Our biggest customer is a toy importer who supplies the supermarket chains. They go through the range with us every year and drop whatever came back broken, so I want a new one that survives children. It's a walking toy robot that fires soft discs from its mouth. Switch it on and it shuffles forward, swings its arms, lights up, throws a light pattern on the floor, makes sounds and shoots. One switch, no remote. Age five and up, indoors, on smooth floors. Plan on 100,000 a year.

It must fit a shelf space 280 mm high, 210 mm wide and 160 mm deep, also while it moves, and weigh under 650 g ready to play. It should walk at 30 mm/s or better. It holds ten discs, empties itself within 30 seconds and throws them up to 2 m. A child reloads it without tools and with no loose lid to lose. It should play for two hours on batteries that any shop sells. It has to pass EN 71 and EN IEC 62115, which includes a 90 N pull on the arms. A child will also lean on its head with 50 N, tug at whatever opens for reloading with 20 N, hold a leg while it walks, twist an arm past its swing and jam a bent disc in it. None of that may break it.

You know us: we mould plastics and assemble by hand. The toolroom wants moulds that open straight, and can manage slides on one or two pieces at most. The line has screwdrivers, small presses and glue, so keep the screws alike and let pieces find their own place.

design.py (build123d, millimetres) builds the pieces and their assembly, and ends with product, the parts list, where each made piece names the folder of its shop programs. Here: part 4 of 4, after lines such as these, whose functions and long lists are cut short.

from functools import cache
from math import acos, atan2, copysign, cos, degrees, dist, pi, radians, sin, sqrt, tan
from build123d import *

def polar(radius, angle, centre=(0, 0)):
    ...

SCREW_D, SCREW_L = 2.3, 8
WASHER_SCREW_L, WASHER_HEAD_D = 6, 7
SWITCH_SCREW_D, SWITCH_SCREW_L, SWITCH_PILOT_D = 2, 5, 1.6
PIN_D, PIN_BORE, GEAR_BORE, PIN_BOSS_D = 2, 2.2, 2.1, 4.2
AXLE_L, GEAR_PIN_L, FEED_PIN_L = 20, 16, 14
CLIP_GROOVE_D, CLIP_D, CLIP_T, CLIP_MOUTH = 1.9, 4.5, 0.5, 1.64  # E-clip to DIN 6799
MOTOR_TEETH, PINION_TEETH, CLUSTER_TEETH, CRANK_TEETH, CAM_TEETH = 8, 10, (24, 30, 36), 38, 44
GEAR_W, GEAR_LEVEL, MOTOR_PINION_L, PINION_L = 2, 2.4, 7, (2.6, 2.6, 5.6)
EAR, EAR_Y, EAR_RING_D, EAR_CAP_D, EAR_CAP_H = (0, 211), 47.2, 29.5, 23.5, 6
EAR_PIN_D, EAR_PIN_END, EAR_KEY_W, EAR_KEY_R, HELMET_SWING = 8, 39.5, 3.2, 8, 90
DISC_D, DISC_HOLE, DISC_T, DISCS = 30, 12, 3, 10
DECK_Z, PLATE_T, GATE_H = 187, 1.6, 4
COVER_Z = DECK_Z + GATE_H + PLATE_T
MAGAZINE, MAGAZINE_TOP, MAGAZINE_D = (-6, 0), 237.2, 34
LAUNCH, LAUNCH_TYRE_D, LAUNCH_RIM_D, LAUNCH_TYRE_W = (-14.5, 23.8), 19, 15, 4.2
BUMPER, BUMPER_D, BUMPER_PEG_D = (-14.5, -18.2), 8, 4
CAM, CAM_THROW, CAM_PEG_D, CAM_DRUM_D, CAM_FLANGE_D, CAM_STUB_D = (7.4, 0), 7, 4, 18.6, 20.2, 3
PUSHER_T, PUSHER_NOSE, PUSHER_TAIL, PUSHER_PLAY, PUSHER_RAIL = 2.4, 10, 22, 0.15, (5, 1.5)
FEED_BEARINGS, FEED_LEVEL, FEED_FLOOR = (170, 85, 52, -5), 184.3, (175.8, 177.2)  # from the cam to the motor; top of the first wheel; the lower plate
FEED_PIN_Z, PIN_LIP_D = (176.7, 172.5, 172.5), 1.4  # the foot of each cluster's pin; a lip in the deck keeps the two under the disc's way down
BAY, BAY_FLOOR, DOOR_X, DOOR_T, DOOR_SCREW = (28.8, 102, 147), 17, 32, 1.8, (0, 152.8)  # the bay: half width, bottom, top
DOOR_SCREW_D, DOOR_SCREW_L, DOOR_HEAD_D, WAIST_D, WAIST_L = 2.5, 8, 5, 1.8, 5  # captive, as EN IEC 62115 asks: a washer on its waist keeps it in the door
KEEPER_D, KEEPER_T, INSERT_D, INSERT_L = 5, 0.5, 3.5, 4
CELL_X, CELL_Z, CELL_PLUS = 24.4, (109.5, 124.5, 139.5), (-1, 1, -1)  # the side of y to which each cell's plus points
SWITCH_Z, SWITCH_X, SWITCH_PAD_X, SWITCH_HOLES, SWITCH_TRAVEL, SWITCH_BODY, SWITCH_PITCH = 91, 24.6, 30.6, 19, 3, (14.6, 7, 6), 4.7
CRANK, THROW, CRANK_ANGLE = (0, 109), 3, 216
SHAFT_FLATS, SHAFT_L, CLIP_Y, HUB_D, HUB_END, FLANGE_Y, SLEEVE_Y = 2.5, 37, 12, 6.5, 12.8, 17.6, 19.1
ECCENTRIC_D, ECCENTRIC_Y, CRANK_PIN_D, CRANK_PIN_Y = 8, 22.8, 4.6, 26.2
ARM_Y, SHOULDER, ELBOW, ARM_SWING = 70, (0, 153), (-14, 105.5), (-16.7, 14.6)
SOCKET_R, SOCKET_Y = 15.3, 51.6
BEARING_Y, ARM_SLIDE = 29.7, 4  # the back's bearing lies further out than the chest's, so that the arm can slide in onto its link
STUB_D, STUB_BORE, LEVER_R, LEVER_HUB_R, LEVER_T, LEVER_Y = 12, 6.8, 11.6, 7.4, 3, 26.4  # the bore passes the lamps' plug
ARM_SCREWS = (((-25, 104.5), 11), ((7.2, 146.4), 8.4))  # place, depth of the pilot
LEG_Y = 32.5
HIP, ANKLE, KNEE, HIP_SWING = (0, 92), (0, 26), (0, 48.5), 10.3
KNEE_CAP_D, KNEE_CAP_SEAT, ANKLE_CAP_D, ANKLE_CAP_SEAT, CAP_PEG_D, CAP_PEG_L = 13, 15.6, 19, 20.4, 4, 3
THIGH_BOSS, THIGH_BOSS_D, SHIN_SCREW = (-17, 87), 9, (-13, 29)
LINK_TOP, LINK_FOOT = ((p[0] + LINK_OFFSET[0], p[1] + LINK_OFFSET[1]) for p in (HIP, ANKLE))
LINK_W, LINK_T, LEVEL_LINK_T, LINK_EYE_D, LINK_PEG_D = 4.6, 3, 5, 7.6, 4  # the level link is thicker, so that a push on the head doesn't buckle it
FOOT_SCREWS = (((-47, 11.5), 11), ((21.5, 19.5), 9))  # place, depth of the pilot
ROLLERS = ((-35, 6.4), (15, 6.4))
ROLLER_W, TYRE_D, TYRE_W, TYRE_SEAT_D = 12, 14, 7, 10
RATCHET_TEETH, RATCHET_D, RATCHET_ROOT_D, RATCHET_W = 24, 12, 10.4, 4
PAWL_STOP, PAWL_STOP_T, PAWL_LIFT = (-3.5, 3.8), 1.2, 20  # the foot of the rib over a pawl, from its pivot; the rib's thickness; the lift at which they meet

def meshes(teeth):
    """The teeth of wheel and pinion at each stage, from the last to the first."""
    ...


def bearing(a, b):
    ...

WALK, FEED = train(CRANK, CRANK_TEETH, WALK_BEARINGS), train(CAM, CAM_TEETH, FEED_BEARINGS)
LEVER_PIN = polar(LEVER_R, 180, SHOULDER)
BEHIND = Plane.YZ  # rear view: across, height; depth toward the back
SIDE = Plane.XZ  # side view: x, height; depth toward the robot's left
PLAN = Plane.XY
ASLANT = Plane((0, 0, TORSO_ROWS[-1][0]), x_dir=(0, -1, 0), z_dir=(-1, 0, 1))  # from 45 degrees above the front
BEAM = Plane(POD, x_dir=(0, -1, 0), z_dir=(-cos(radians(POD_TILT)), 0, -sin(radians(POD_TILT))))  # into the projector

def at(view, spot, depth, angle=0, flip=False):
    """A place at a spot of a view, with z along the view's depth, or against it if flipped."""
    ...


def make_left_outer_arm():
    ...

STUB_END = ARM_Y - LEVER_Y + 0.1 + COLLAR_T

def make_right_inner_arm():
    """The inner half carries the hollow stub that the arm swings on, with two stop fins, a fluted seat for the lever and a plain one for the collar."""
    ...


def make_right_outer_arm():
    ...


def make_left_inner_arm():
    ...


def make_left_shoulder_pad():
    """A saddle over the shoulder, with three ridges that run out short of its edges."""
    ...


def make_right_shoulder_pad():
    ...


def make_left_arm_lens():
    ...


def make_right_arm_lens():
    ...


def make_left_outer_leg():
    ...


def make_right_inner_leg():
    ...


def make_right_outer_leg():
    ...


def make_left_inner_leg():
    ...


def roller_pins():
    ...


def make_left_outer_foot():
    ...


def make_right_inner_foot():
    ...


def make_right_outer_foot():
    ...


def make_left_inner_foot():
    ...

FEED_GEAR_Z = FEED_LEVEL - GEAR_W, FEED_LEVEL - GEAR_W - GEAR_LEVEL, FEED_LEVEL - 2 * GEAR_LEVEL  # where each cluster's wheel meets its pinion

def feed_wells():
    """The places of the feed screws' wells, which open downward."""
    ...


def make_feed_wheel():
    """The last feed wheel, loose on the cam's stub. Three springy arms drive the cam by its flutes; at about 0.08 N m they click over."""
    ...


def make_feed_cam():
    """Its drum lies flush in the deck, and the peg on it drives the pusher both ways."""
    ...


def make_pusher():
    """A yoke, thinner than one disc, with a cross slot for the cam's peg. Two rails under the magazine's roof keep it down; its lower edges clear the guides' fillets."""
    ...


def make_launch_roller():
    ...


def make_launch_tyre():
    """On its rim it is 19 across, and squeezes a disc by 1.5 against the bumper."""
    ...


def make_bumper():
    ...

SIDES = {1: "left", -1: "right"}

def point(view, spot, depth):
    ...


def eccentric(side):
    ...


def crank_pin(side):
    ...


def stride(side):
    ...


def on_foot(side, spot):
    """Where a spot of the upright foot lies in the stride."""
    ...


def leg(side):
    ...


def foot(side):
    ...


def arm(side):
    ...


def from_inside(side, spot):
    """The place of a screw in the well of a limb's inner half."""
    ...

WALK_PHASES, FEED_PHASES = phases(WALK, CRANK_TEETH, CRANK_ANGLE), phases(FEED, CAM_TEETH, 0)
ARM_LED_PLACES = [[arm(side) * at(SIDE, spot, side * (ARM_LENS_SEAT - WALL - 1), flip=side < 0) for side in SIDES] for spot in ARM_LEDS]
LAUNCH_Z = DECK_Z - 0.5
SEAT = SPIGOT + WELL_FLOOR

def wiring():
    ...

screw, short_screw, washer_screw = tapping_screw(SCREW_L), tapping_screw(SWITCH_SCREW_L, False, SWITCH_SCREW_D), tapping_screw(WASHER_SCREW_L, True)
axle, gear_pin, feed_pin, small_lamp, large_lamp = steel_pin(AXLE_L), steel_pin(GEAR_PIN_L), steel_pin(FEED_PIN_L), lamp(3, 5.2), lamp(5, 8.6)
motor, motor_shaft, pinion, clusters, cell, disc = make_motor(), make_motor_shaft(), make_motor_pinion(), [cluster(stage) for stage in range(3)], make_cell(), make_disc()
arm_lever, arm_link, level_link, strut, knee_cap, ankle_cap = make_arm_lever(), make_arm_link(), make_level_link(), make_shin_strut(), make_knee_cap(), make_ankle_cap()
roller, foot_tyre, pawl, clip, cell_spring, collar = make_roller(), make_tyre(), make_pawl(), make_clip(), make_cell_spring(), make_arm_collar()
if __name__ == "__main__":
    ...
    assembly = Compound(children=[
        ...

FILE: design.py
        *[place * Pos(0, 0, SEAT) * screw for place in feed_wells()],  # Feed screw
        at(PLAN, FEED[3], FEED_GEAR_Z[0], FEED_PHASES[3], True) * clusters[0],  # First gear-2
        at(PLAN, FEED[2], FEED_GEAR_Z[1], FEED_PHASES[2], True) * clusters[1],  # Second gear-2
        at(PLAN, FEED[1], FEED_GEAR_Z[2], FEED_PHASES[1]) * clusters[2],  # Third gear-2
        *[at(PLAN, spot, foot) * feed_pin for spot, foot in zip(FEED[3:0:-1], FEED_PIN_Z)],  # Feed pin
        at(PLAN, CAM, FEED_LEVEL - GEAR_W) * make_feed_wheel(),  # Feed wheel-1
        at(PLAN, CAM, FEED_LEVEL - GEAR_W) * make_feed_cam(),  # Feed cam-1
        Pos(0, 0, DECK_Z + 0.05) * make_pusher(),  # Pusher-1
        at(PLAN, LAUNCH, LAUNCH_Z) * make_launch_roller(),  # Launch roller-1
        at(PLAN, LAUNCH, LAUNCH_Z) * make_launch_tyre(),  # Launch tyre-1
        at(PLAN, BUMPER, DECK_Z) * make_bumper(),  # Bumper-1
        *[at(PLAN, MAGAZINE, DECK_Z + k * DISC_T) * disc for k in range(DISCS)],  # Disc

        arm(1) * make_left_outer_arm(),  # Left outer arm-1
        arm(1) * make_left_inner_arm(),  # Left inner arm-1
        arm(-1) * make_right_outer_arm(),  # Right outer arm-1
        arm(-1) * make_right_inner_arm(),  # Right inner arm-1
        arm(1) * make_left_shoulder_pad(),  # Left shoulder pad-1
        arm(-1) * make_right_shoulder_pad(),  # Right shoulder pad-1
        arm(1) * make_left_arm_lens(),  # Left arm lens-1
        arm(-1) * make_right_arm_lens(),  # Right arm lens-1
        *[place * small_lamp for place in ARM_LED_PLACES[0]],  # Red LED
        *[place * small_lamp for place in ARM_LED_PLACES[1]],  # Green LED
        *[arm(side) * from_inside(side, spot) * screw for side in SIDES for spot, _ in ARM_SCREWS],  # Arm screw
        *[at(SIDE, SHOULDER, side * LEVER_Y, flip=side > 0) * arm_lever for side in SIDES],  # Arm lever
        *[at(SIDE, crank_pin(side), side * (CRANK_PIN_Y - 0.1 - LINK_T / 2), bearing(crank_pin(side), LEVER_PIN)) * arm_link for side in SIDES],  # Arm link
        *[at(SIDE, SHOULDER, side * (ARM_Y - STUB_END), flip=side < 0) * collar for side in SIDES],  # Arm collar
        *[at(SIDE, crank_pin(side), side * CRANK_PIN_Y, flip=side < 0) * washer_screw for side in SIDES],  # Crank screw

        leg(1) * make_left_outer_leg(),  # Left outer leg-1
        leg(1) * make_left_inner_leg(),  # Left inner leg-1
        leg(-1) * make_right_outer_leg(),  # Right outer leg-1
        leg(-1) * make_right_inner_leg(),  # Right inner leg-1
        *[leg(side) * strut for side in SIDES],  # Shin strut
        *[leg(side) * at(SIDE, KNEE, way * KNEE_CAP_SEAT, flip=way < 0) * knee_cap for side in SIDES for way in (side, -side)],  # Knee cap
        *[leg(side) * at(SIDE, ANKLE, way * ANKLE_CAP_SEAT, flip=way < 0) * ankle_cap for side in SIDES for way in (side, -side)],  # Ankle cap
        *[leg(side) * from_inside(side, spot) * screw for side in SIDES for spot in (SHIN_SCREW, THIGH_BOSS)],  # Leg screw
        *[at(SIDE, on_foot(side, LINK_FOOT), side * LEG_Y, 90 + stride(side)) * level_link for side in SIDES],  # Level link
        foot(1) * make_left_outer_foot(),  # Left outer foot-1
        foot(1) * make_left_inner_foot(),  # Left inner foot-1
        foot(-1) * make_right_outer_foot(),  # Right outer foot-1
        foot(-1) * make_right_inner_foot(),  # Right inner foot-1
        *[foot(side) * from_inside(side, spot) * screw for side in SIDES for spot, _ in FOOT_SCREWS],  # Foot screw
        *[foot(side) * at(SIDE, spot, -AXLE_L / 2) * axle for side in SIDES for spot in roller_pins()],  # Axle
        *[foot(side) * at(SIDE, spot, 0) * roller for side in SIDES for spot in ROLLERS],  # Roller
        *[foot(side) * at(SIDE, spot, ROLLER_W / 2 - RATCHET_W - TYRE_W) * foot_tyre for side in SIDES for spot in ROLLERS],  # Tyre
        *[foot(side) * at(SIDE, spot, 0) * pawl for side in SIDES for spot in roller_pins()[2:]],  # Pawl
    ])


# ---------------------------------------------------------------- the product

def copies(name, *numbers):
    return [f"{name}-{n}" for n in numbers or (1,)]


def one_each(*names):
    return [f"{name}-1" for name in names]


def made(material, finish, *names, **words):
    return {name: {"folder": name.lower().replace(" ", "_"), "material": material, "finish": finish, **words} for name in names}


def bought(what, *names, **words):
    return {name: {"bought": what, **words} for name in names}


def motor_130(rpm, case, shaft):
    what = f"DC motor size 130, 4.5 V 2 W, {rpm} rpm, with knurled shaft and suppression capacitor"
    return {**bought(what, case, finish="zinc steel", material="steel", grams=16), **bought(what, shaft, finish="steel", material="steel", grams=0.85)}


def paired(*names):
    return [f"{side} {name}" for name in names for side in ("Left", "Right")]


def hinge(name, on, where, axis, **words):
    return {"name": name, "type": "hinge", "on": on, "moves": name, "at": where, "axis": axis, **words}


def put(what, way=None, travel=30):
    return {"put": what, "from": way, "travel": travel} if way else {"put": what}


def group(name, *steps):
    return {"group": name, "steps": list(steps)}


FRONT, REAR, LEFT, RIGHT, ABOVE, BELOW = [-1, 0, 0], [1, 0, 0], [0, -1, 0], [0, 1, 0], [0, 0, 1], [0, 0, -1]
DISC_FLIGHT = 150
STACK_LIFT = 80  # straight up out of the magazine, past the open helmet
STEP = 39  # walked in one turn of the crank: two strides of 23.4, less the ratchets' and pivots' play
STAGES = ("Third gear", "Second gear", "First gear", "Motor pinion")


def gear_train(name, number, centres, teeth, output, view, depth):
    """The bodies, hinges and couples of a train that runs back from its output wheel to the motor."""
    names = [f"{name} {stage.lower()}" for stage in STAGES]
    wheels = [f"{stage}-{number}" for stage in STAGES]
    return ({body: [wheel] for body, wheel in zip(names, wheels)},
            [hinge(body, "torso", point(view, spot, depth), list(view.z_dir)) for body, spot in zip(names, centres[1:])],
            [{"follows": body, "drive": driver, "ratio": -big / small, "between": [wheel, mate]}
             for body, driver, wheel, mate, (big, small) in zip(names, [name, *names], wheels, [output, *wheels], meshes(teeth))])


def limbs(side):
    """The bodies, joints, loops, joins and order of assembly of one side."""
    low, name, k = SIDES[side], SIDES[side].title(), 1 + (side < 0)
    two, outward, inward = (2 * k - 1, 2 * k), [0, -side, 0], [0, side, 0]
    axles, wheels = copies("Axle", *range(4 * k - 3, 4 * k + 1)), [f"{low} {end}" for end in ("toe", "heel")]
    outer_arm, inner_arm, outer_leg, inner_leg, outer_foot, inner_foot = one_each(*(f"{name} {half} {limb}" for limb in ("arm", "leg", "foot") for half in ("outer", "inner")))
    pad, lens, lamps, lever, collar = f"{name} shoulder pad-1", f"{name} arm lens-1", [f"Red LED-{k}", f"Green LED-{k}"], f"Arm lever-{k}", f"Arm collar-{k}"
    at_leg = lambda spot: point(SIDE, spot, side * LEG_Y)
    at_link = lambda spot: point(SIDE, spot, side * (CRANK_PIN_Y - LINK_T / 2))
    rocking = [round(limit - stride(side), 1) for limit in (-HIP_SWING, HIP_SWING)]
    return {
        "bodies": {f"{low} hip": [outer_leg, inner_leg, f"Shin strut-{k}", *copies("Knee cap", *two), *copies("Ankle cap", *two), *copies("Leg screw", *two)],
                   f"{low} ankle": [outer_foot, inner_foot, *copies("Foot screw", *two), *axles], f"{low} level link": [f"Level link-{k}"],
                   f"{low} arm": [outer_arm, inner_arm, pad, lens, *lamps, *copies("Arm screw", *two), lever, collar], f"{low} arm link": [f"Arm link-{k}"],
                   **{f"{wheel} roller": [f"Roller-{n}", f"Tyre-{n}"] for wheel, n in zip(wheels, two)}, **{f"{wheel} pawl": [f"Pawl-{n}"] for wheel, n in zip(wheels, two)}},
        "joints": [hinge(f"{low} hip", "torso", at_leg(HIP), LEFT, range=rocking),
                   hinge(f"{low} ankle", f"{low} hip", at_leg(on_foot(side, ANKLE)), RIGHT, range=rocking),
                   hinge(f"{low} level link", "torso", at_leg(LINK_TOP), LEFT, range=rocking),
                   hinge(f"{low} arm", "torso", point(SIDE, SHOULDER, side * SOCKET_Y), LEFT, range=list(ARM_SWING)),
                   hinge(f"{low} arm link", "walk", at_link(crank_pin(side)), LEFT),
                   *(hinge(f"{wheel} roller", f"{low} ankle", at_leg(on_foot(side, spot)), LEFT) for wheel, spot in zip(wheels, ROLLERS)),
                   *(hinge(f"{wheel} pawl", f"{low} ankle", at_leg(on_foot(side, spot)), LEFT, range=[-PAWL_LIFT, 1]) for wheel, spot in zip(wheels, roller_pins()[2:]))],
        "loops": [{"between": [f"{low} hip", "walk"], "type": "slot", "at": point(SIDE, eccentric(side), side * (SLEEVE_Y + ECCENTRIC_Y) / 2), "axis": LEFT, "along": point(SIDE, polar(1, 90 + stride(side)), 0)},
                  {"between": [f"{low} level link", f"{low} ankle"], "at": at_leg(on_foot(side, LINK_FOOT)), "axis": LEFT},
                  {"between": [f"{low} arm link", f"{low} arm"], "at": at_link(LEVER_PIN), "axis": LEFT}],
        "followers": [{"joint": f"{wheel} pawl", "between": [f"Pawl-{n}", f"Roller-{n}"], "toward": 1} for wheel, n in zip(wheels, two)],
        "stops": [{"joint": f"{wheel} pawl", "at": -PAWL_LIFT, "between": [f"Pawl-{n}", outer_foot if side > 0 else inner_foot]} for wheel, n in zip(wheels, two)],
        "wheels": [[f"{wheel} roller", f"Tyre-{n}"] for wheel, n in zip(wheels, two)],
        "joins": [[pad, outer_arm, "glue"], [lens, outer_arm, "glue"], [collar, inner_arm, "glue"], *([led, outer_arm, "glue"] for led in lamps), [f"{name} eccentric-1", "Crankshaft-1", "press"],
                  *([f"{cap}-{n}", half, "glue"] for cap in ("Knee cap", "Ankle cap") for n, half in zip(two, (outer_leg, inner_leg))), *([f"Tyre-{n}", f"Roller-{n}", "press"] for n in two),
                  *([axle, outer_foot, "press"] for axle in axles)],
        "order": [*(group(f"{wheel} roller", put([f"Roller-{n}"]), put([f"Tyre-{n}"], RIGHT, 12)) for wheel, n in zip(wheels, two)),
                  group(f"{low} foot", put([outer_foot]), put(axles, inward), put([f"@{wheel} roller" for wheel in wheels], inward), put(copies("Pawl", *two), inward),
                        put([f"Level link-{k}"], inward), put([inner_foot], inward), put(copies("Foot screw", *two), inward)),
                  group(f"{low} leg", put([outer_leg]), put([f"Shin strut-{k}"], inward), put([f"@{low} foot"], inward, 40), put([inner_leg], inward, 40), put(copies("Leg screw", *two), inward),
                        put([f"Knee cap-{two[0]}", f"Ankle cap-{two[0]}"], outward), put([f"Knee cap-{two[1]}", f"Ankle cap-{two[1]}"], inward)),
                  group(f"{low} arm", put([outer_arm]), put(lamps, inward), put([inner_arm], inward, 40), put(copies("Arm screw", *two), inward), put([lens], outward), put([pad], ABOVE),
                        put([lever], inward, 15), put([collar], inward, 15))],
        "mounting": [put([f"@{low} leg"], outward, 50), put([f"Arm link-{k}"], outward, 50), put([f"Crank screw-{k}"], outward)],
        "hanging": [{"put": [f"@{low} arm"], "path": [[0, -side * ARM_SLIDE, 0], [-60, 0, 0]]}]}


if __name__ == "__main__":
    sides = [limbs(side) for side in SIDES]
    from_both = lambda key: [item for side in sides for item in side[key]]
    walk_bodies, walk_joints, walk_couples = gear_train("walk", 1, WALK, CRANK_TEETH, "Crank gear-1", SIDE, -2)
    feed_bodies, feed_joints, feed_couples = gear_train("feed", 2, FEED, CAM_TEETH, "Feed wheel-1", PLAN, FEED_LEVEL - GEAR_W)
    walk_bodies["walk motor pinion"].append("Motor shaft-1")
    feed_bodies["feed motor pinion"].append("Motor shaft-2")
    aslant, beam, deck_way = list(ASLANT.z_dir), list(BEAM.z_dir), DECK_Z + DISC_T / 2
    sprung = ["Cell bridge-1", "Cell bridge-2", "Cell contact-2"]  # the plate at each cell's minus
    tapping = lambda length: [{"male": True, "d": SCREW_D, "pitch": -1, "from": [0, 0, 0], "to": [0, 0, -length]}]
    product = {
        "name": "Disc-shooting walking toy robot",
        "yearly": 100000,
        "pieces": {
            **made("ABS", "white plastic", "Back", "Chest", "Bezel", "Reflector", "Battery door", "Face shell", "Rear head", "Helmet", "Feed plate", "Arm collar",
                   *paired("gear case", "outer arm", "inner arm", "outer leg", "inner leg")),
            **made("ABS", "black plastic", "Badge", "Arch", "Crown stripe", "Ear cap", "Eye cup", "Deck", "Magazine", "Shin strut", "Knee cap", "Ankle cap", *paired("chest stripe", "stud", "shoulder pad", "outer foot", "inner foot")),
            **made("PC", "clear", "Eye lens", *paired("arm lens")),
            **made("PC", "clear red", "Projector lens"),
            **made("PC", "#4c8fe6 plastic", "Iris"),
            **made("acetal (POM)", "white plastic", *STAGES[:3], "Crank gear", "Feed wheel", "Feed cam", "Pusher", "Launch roller", "Arm lever", "Arm link", "Level link", "Roller", "Pawl", *paired("eccentric")),
            **made("PA6", "white plastic", "Motor pinion"),
            **made("PA6-GF30", "black plastic", "Clutch plate"),
            **made("TPE", "black rubber", "Tyre", "Launch tyre", "Bumper"),
            **made("foam", "#1763a8 plastic", "Disc"),
            **made("steel DC01", "nickel", "Cell contact", "Cell bridge", set=True), **made("spring steel", "nickel", "Cell spring"),
            **made("stainless steel 304", "stainless steel", "Clutch spring"),
            **made("steel C45", "nickel", "Crankshaft"), **made("spring steel", "steel", "Hip rod", "Link rod"),
            **made("FR4", "green", "Board"),
            **bought(f"TAPPING {SCREW_D}x{SCREW_L}", *(f"{part} screw" for part in ("Torso", "Case", "Board", "Head", "Magazine", "Feed", "Arm", "Leg", "Foot"))),
            **bought(f"TAPPING {SWITCH_SCREW_D}x{SWITCH_SCREW_L}", "Switch screw"), **bought(f"DIN6799 {CLIP_GROOVE_D}", "Clip"),
            **bought(f"washer-head tapping screw {SCREW_D} x {WASHER_SCREW_L}", "Motor screw", "Crank screw", finish="zinc steel", material="steel", grams=0.5, threads=tapping(WASHER_SCREW_L)),
            **bought(f"captive pan-head screw M{DOOR_SCREW_D} x {DOOR_SCREW_L} with waisted shank", "Door screw", finish="zinc steel", material="steel", grams=0.4,
                     threads=[{"male": True, "d": DOOR_SCREW_D, "pitch": 0.45, "from": [0, 0, -WAIST_L], "to": [0, 0, -DOOR_SCREW_L]}]),
            **bought(f"nylon retaining washer for M{DOOR_SCREW_D}", "Door washer", finish="white plastic", material="PA6", grams=0.01, flexible=True),
            **bought(f"INSERT M{DOOR_SCREW_D}x{INSERT_L}", "Door insert"),
            **bought(f"ISO2338 {PIN_D}x{AXLE_L}", "Axle"), **bought(f"ISO2338 {PIN_D}x{GEAR_PIN_L}", "Gear pin"), **bought(f"ISO2338 {PIN_D}x{FEED_PIN_L}", "Feed pin"),
            **motor_130("10,000", "Motor", "Motor shaft"), **motor_130("16,000", "Launch motor", "Launch shaft"),
            **bought("slide switch SPDT 6 V 3 A", "Switch", finish="zinc steel", material="steel", grams=1), **bought("slide switch SPDT 6 V 3 A", "Switch slider", finish="black plastic", material="PA6", grams=0.2),
            **bought("speaker 29 mm 8 ohm 1 W", "Speaker", finish="black plastic", material="steel", grams=6),
            **bought("straw-hat LED 5 mm, red, 120 degrees, 2 V 20 mA", "Projector LED", finish="red plastic", material="PC", grams=0.2), **bought("LED 5", "Eye LED", finish="#5a3fb0 plastic"),
            **bought("LED 3", "Red LED", finish="red plastic"), **bought("LED 3", "Green LED", finish="green plastic"),
            **bought("CELL AA", "Cell", grams=23)},
        "bodies": {
            "torso": one_each("Back", "Chest"),
            "helmet": [*one_each("Helmet", "Crown stripe"), *copies("Ear cap", 1, 2)],
            "walk": [*one_each("Crankshaft", "Crank gear", "Clutch plate", "Clutch spring", *paired("eccentric")), *copies("Clip", 1, 2), *copies("Crank screw", 1, 2)], **walk_bodies,
            "feed": one_each("Feed cam", "Feed wheel"), **feed_bodies,
            "launch": [*one_each("Launch roller", "Launch tyre"), "Launch shaft-1"],
            "pusher": one_each("Pusher"), "disc": one_each("Disc"), "stack": copies("Disc", *range(2, DISCS + 1)), "switch": one_each("Switch slider"),
            **sides[0]["bodies"], **sides[1]["bodies"]},
        "joins": [
            *([trim, "Chest-1", "glue"] for trim in one_each("Badge", "Arch", "Bezel", "Projector lens", "Reflector", *paired("chest stripe", "stud"))),
            ["Projector LED-1", "Reflector-1", "glue"], ["Crown stripe-1", "Helmet-1", "glue"], ["Speaker-1", "Rear head-1", "glue"],
            *(join for n in (1, 2) for join in ([f"Eye lens-{n}", "Face shell-1", "glue"], [f"Eye cup-{n}", f"Eye lens-{n}", "glue"], [f"Iris-{n}", f"Eye cup-{n}", "glue"], [f"Eye LED-{n}", f"Eye cup-{n}", "glue"],
                                                [f"Ear cap-{n}", "Helmet-1", "glue"])),
            *([f"Cell spring-{n}", plate, "solder"] for n, plate in enumerate(sprung, 1)), ["Door insert-1", "Back-1", "press"],
            *([pin, "Right gear case-1", "press"] for pin in (*copies("Gear pin", 1, 2, 3), *one_each("Hip rod", "Link rod"))), *([pin, "Feed plate-1", "press"] for pin in copies("Feed pin", 1, 2, 3)),
            ["Clutch plate-1", "Crankshaft-1", "press"], ["Motor-1", "Left gear case-1", "press"], ["Launch motor-1", "Magazine-1", "press"], ["Motor-2", "Magazine-1", "press"],
            ["Motor pinion-1", "Motor shaft-1", "press"], ["Motor pinion-2", "Motor shaft-2", "press"], ["Launch roller-1", "Launch shaft-1", "press"],
            ["Launch tyre-1", "Launch roller-1", "press"], ["Bumper-1", "Deck-1", "press"], *([f"Disc-{n + 1}", f"Disc-{n}", "rests"] for n in range(2, DISCS)), *from_both("joins")],
        "joints": [
            hinge("walk", "torso", point(SIDE, CRANK, 0), LEFT), *walk_joints, *from_both("joints"),
            hinge("helmet", "torso", point(SIDE, EAR, 0), RIGHT, range=[0, HELMET_SWING]),
            hinge("feed", "torso", point(PLAN, CAM, FEED_LEVEL), ABOVE), *feed_joints,
            hinge("launch", "torso", point(PLAN, LAUNCH, deck_way), BELOW),
            {"name": "pusher", "type": "slide", "on": "torso", "moves": "pusher", "at": [PUSHER_NOSE, 0, deck_way], "axis": FRONT, "range": [0, 2 * CAM_THROW]},
            {"name": "disc", "type": "slide", "on": "torso", "moves": "disc", "at": point(PLAN, MAGAZINE, deck_way), "axis": FRONT, "range": [0, DISC_FLIGHT], "comes_out": True, "loose": True},
            {"name": "stack", "type": "slide", "on": "torso", "moves": "stack", "at": point(PLAN, MAGAZINE, COVER_Z), "axis": ABOVE, "range": [-DISC_T, STACK_LIFT],
             "after": {"disc": DISC_FLIGHT, "helmet": HELMET_SWING}, "lifts_off": True, "comes_out": True},
            {"name": "switch", "type": "slide", "on": "torso", "moves": "switch", "at": point(BEHIND, (0, SWITCH_Z), SWITCH_X), "axis": LEFT, "range": [0, SWITCH_TRAVEL], "holds_by": ["Switch slider-1", "Switch-1"]}],
        "stops": [{"joint": "helmet", "at": 0, "between": ["Ear cap-1", "Face shell-1"]}, {"joint": "helmet", "at": HELMET_SWING, "between": ["Ear cap-1", "Rear head-1"]},
                  *({"joint": "switch", "at": end, "between": ["Switch slider-1", "Switch-1"]} for end in (0, SWITCH_TRAVEL)), *from_both("stops")],
        "loops": [{"between": ["pusher", "feed"], "type": "slot", "at": [CAM[0] + CAM_THROW, CAM[1], DECK_Z + 1], "axis": ABOVE, "along": RIGHT}, *from_both("loops")],
        "couples": [*walk_couples, *feed_couples],
        "followers": [{"joint": "disc", "between": ["Disc-1", "Pusher-1"], "pushed": True}, *from_both("followers")],
        "rolls": {"along": FRONT, "wheels": from_both("wheels")},
        # One rail: 4.5 V from three AA cells, 0.9 A while it shoots, 0.5 A on average and 1.2 A with all at work, through the 3 A slide switch (the only stop), the board's resettable 1.5 A fuse
        # and Q6, which blocks reversed cells. Socket "supply": switch and the cells' minus. "walk": walking motor, 0.3 A, MOSFET Q1. "launch": launch motor, 0.35 A, Q2;
        # its plug bears the 1.5 A of a start, and its own resettable 0.5 A fuse cuts a stall off. "head": feed motor, 0.15 A, Q3; speaker, Q4; both eyes, Q5.
        # Slip clutches keep the walking and feed motors from stalling. The two "arm" sockets: red and green lamps, Q5. "projector": a steady lamp.
        # Each line of lamps has its resistor. No brakes, encoders or sensors.
        "cables": wiring(),
        "drives": [{"joint": "walk", "by": ["Motor-1", "Motor shaft-1"], "rated": 0.08, "peak": 0.13, "speed": 340},
                   {"joint": "launch", "by": ["Launch motor-1", "Launch shaft-1"], "rated": 0.0005, "peak": 0.004, "speed": 96000},
                   {"joint": "feed", "by": ["Motor-2", "Motor shaft-2"], "rated": 0.06, "peak": 0.08, "speed": 200}],
        "tools": [{"on": "Magazine-1", "at": point(PLAN, MAGAZINE, DECK_Z + DISCS * DISC_T / 2), "payload_kg": 0.002}],
        "order": [
            *from_both("order"),
            group("walking motor", put(["Motor-1", "Motor shaft-1"]), put(["Motor pinion-1"], RIGHT, 12)),
            group("crank", put(["Crankshaft-1"]), put(["Clutch plate-1"], RIGHT, 15), put(["Clip-2"], FRONT, 6), *(put([part], LEFT, 35) for part in one_each("Crank gear", "Clutch spring")), put(["Clip-1"], FRONT, 6)),
            group("works", put(["Right gear case-1"]), put(copies("Gear pin", 1, 2, 3), LEFT), put(one_each("Hip rod", "Link rod"), LEFT, 60), put(["@crank"], LEFT, 45), put(["Right eccentric-1"], RIGHT),
                  *(put([f"{stage}-1"], LEFT) for stage in STAGES[:3]), put(["Left gear case-1"], LEFT, 60), put(copies("Case screw", 1, 2, 3), LEFT), put(["Left eccentric-1"], LEFT),
                  put(["@walking motor"], LEFT, 40), put(["Motor screw-1"], LEFT), put(["Board-1"], RIGHT), put(copies("Board screw", 1, 2), RIGHT), *from_both("mounting")),
            group("feed motor", put(["Motor-2", "Motor shaft-2"]), put(["Motor pinion-2"], BELOW, 12)),
            group("launch roller", put(["Launch roller-1"]), put(["Launch tyre-1"], ABOVE, 10)),
            group("magazine", put(["Magazine-1"]), put(["@feed motor"], ABOVE, 60), put(["Launch motor-1", "Launch shaft-1"], ABOVE, 60), put(["@launch roller"], BELOW, 15)),
            group("launcher", put(["Feed plate-1"]), put(copies("Feed pin", 1, 2, 3), ABOVE), *(put([f"{stage}-2"], ABOVE) for stage in STAGES[:3]),
                  *(put([part], ABOVE) for part in one_each("Feed wheel", "Feed cam", "Deck")), put(copies("Feed screw", 1, 2, 3), BELOW), put(one_each("Pusher", "Bumper"), ABOVE),
                  put(["@magazine"], ABOVE), put(copies("Magazine screw", 1, 2, 3), ABOVE, 50)),
            *(group(f"eye {n}", put([f"Eye cup-{n}"]), put([f"Eye LED-{n}"], REAR, 15), put([f"Iris-{n}"], FRONT, 10)) for n in (1, 2)),
            group("rear head", put(["Rear head-1"]), put(["Speaker-1"], FRONT, 40)),
            group("helmet", put(["Helmet-1"]), put(["Crown stripe-1"], ABOVE)),
            group("head", put(["Face shell-1"]), put(copies("Eye lens", 1, 2), REAR, 50), put(["@eye 1", "@eye 2"], REAR, 50), put(["@launcher"], REAR, 50), put(["@rear head"], REAR, 40),
                  put(copies("Head screw", 1, 2, 3, 4), REAR, 40), *(put([copy], ABOVE, 65) for copy in copies("Disc", *range(1, DISCS + 1))),
                  put(["@helmet"], ABOVE, 60), put(["Ear cap-1"], LEFT), put(["Ear cap-2"], RIGHT)),
            group("projector", put(["Reflector-1"]), put(["Projector LED-1"], [-v for v in beam], 15)),
            group("chest", put(["Chest-1"]), put(one_each("Badge", *paired("chest stripe")), aslant), put(one_each(*paired("stud")), FRONT),
                  *(put([part], beam) for part in ("@projector", *one_each("Projector lens", "Arch", "Bezel")))),
            *(group(f"minus {n}", put([plate]), put([f"Cell spring-{n}"], [0, plus, 0], 10)) for n, (plate, plus) in enumerate(zip(sprung, CELL_PLUS), 1)),
            put(["Back-1"]), put(["Door insert-1"], REAR), put(["Cell contact-1", "@minus 1", "@minus 2", "@minus 3"], REAR), put(one_each("Switch", "Switch slider"), FRONT, 40), put(copies("Switch screw", 1, 2), FRONT, 40),
            put(["@works"], FRONT, 70), *from_both("hanging"), put(["@head"], FRONT, 60), put(["@chest"], FRONT, 100), put(copies("Torso screw", *range(1, 7)), REAR, 45),
            put(copies("Cell", 1, 2, 3), REAR), put(["Door washer-1"], REAR),
            {"put": ["Battery door-1"], "turn": {"at": point(BEHIND, (0, BAY[1]), DOOR_X + DOOR_T / 2), "axis": RIGHT, "angle": 8}, "path": [[0.6, 0, 3.5], [25, 0, 0]]}, put(["Door screw-1"], REAR)],
        "show": [{"move": {"helmet": HELMET_SWING}, "seconds": 0.7}, {"move": {"helmet": 0}, "seconds": 0.6}, {"light": True, "seconds": 0.2},
                 {"move": {"walk": 540, "roll": 1.5 * STEP, "launch": 7200}, "seconds": 1.6, "steady": True},
                 {"move": {"walk": 840, "roll": 840 / 360 * STEP, "launch": 10800, "feed": 180, "disc": 2 * CAM_THROW}, "seconds": 0.9, "steady": True},
                 {"move": {"walk": 1140, "roll": 1140 / 360 * STEP, "launch": 14400, "feed": 360, "disc": DISC_FLIGHT}, "seconds": 0.9, "steady": True},
                 {"move": {"walk": 1200, "roll": 1200 / 360 * STEP, "stack": -DISC_T}, "seconds": 0.2, "steady": True},
                 {"move": {"walk": 1440, "roll": 4 * STEP}, "seconds": 0.8, "steady": True}],
        "spec": {"size": [None, 180, 250], "grams": 520, "volts": 4.5, "watts": 2.25, "run_hours": 2,
                 "work": [{"drive": "feed", "by": "motor", "out": "pusher", "travel": 2 * CAM_THROW, "newtons": 2, "rated": 60}],
                 "loads": [{"on": "Crown stripe-1", "newtons": 50, "way": BELOW}, {"joint": "helmet", "newtons": 20}, {"joint": "walk", "newton_metres": 0.13}]},
    }
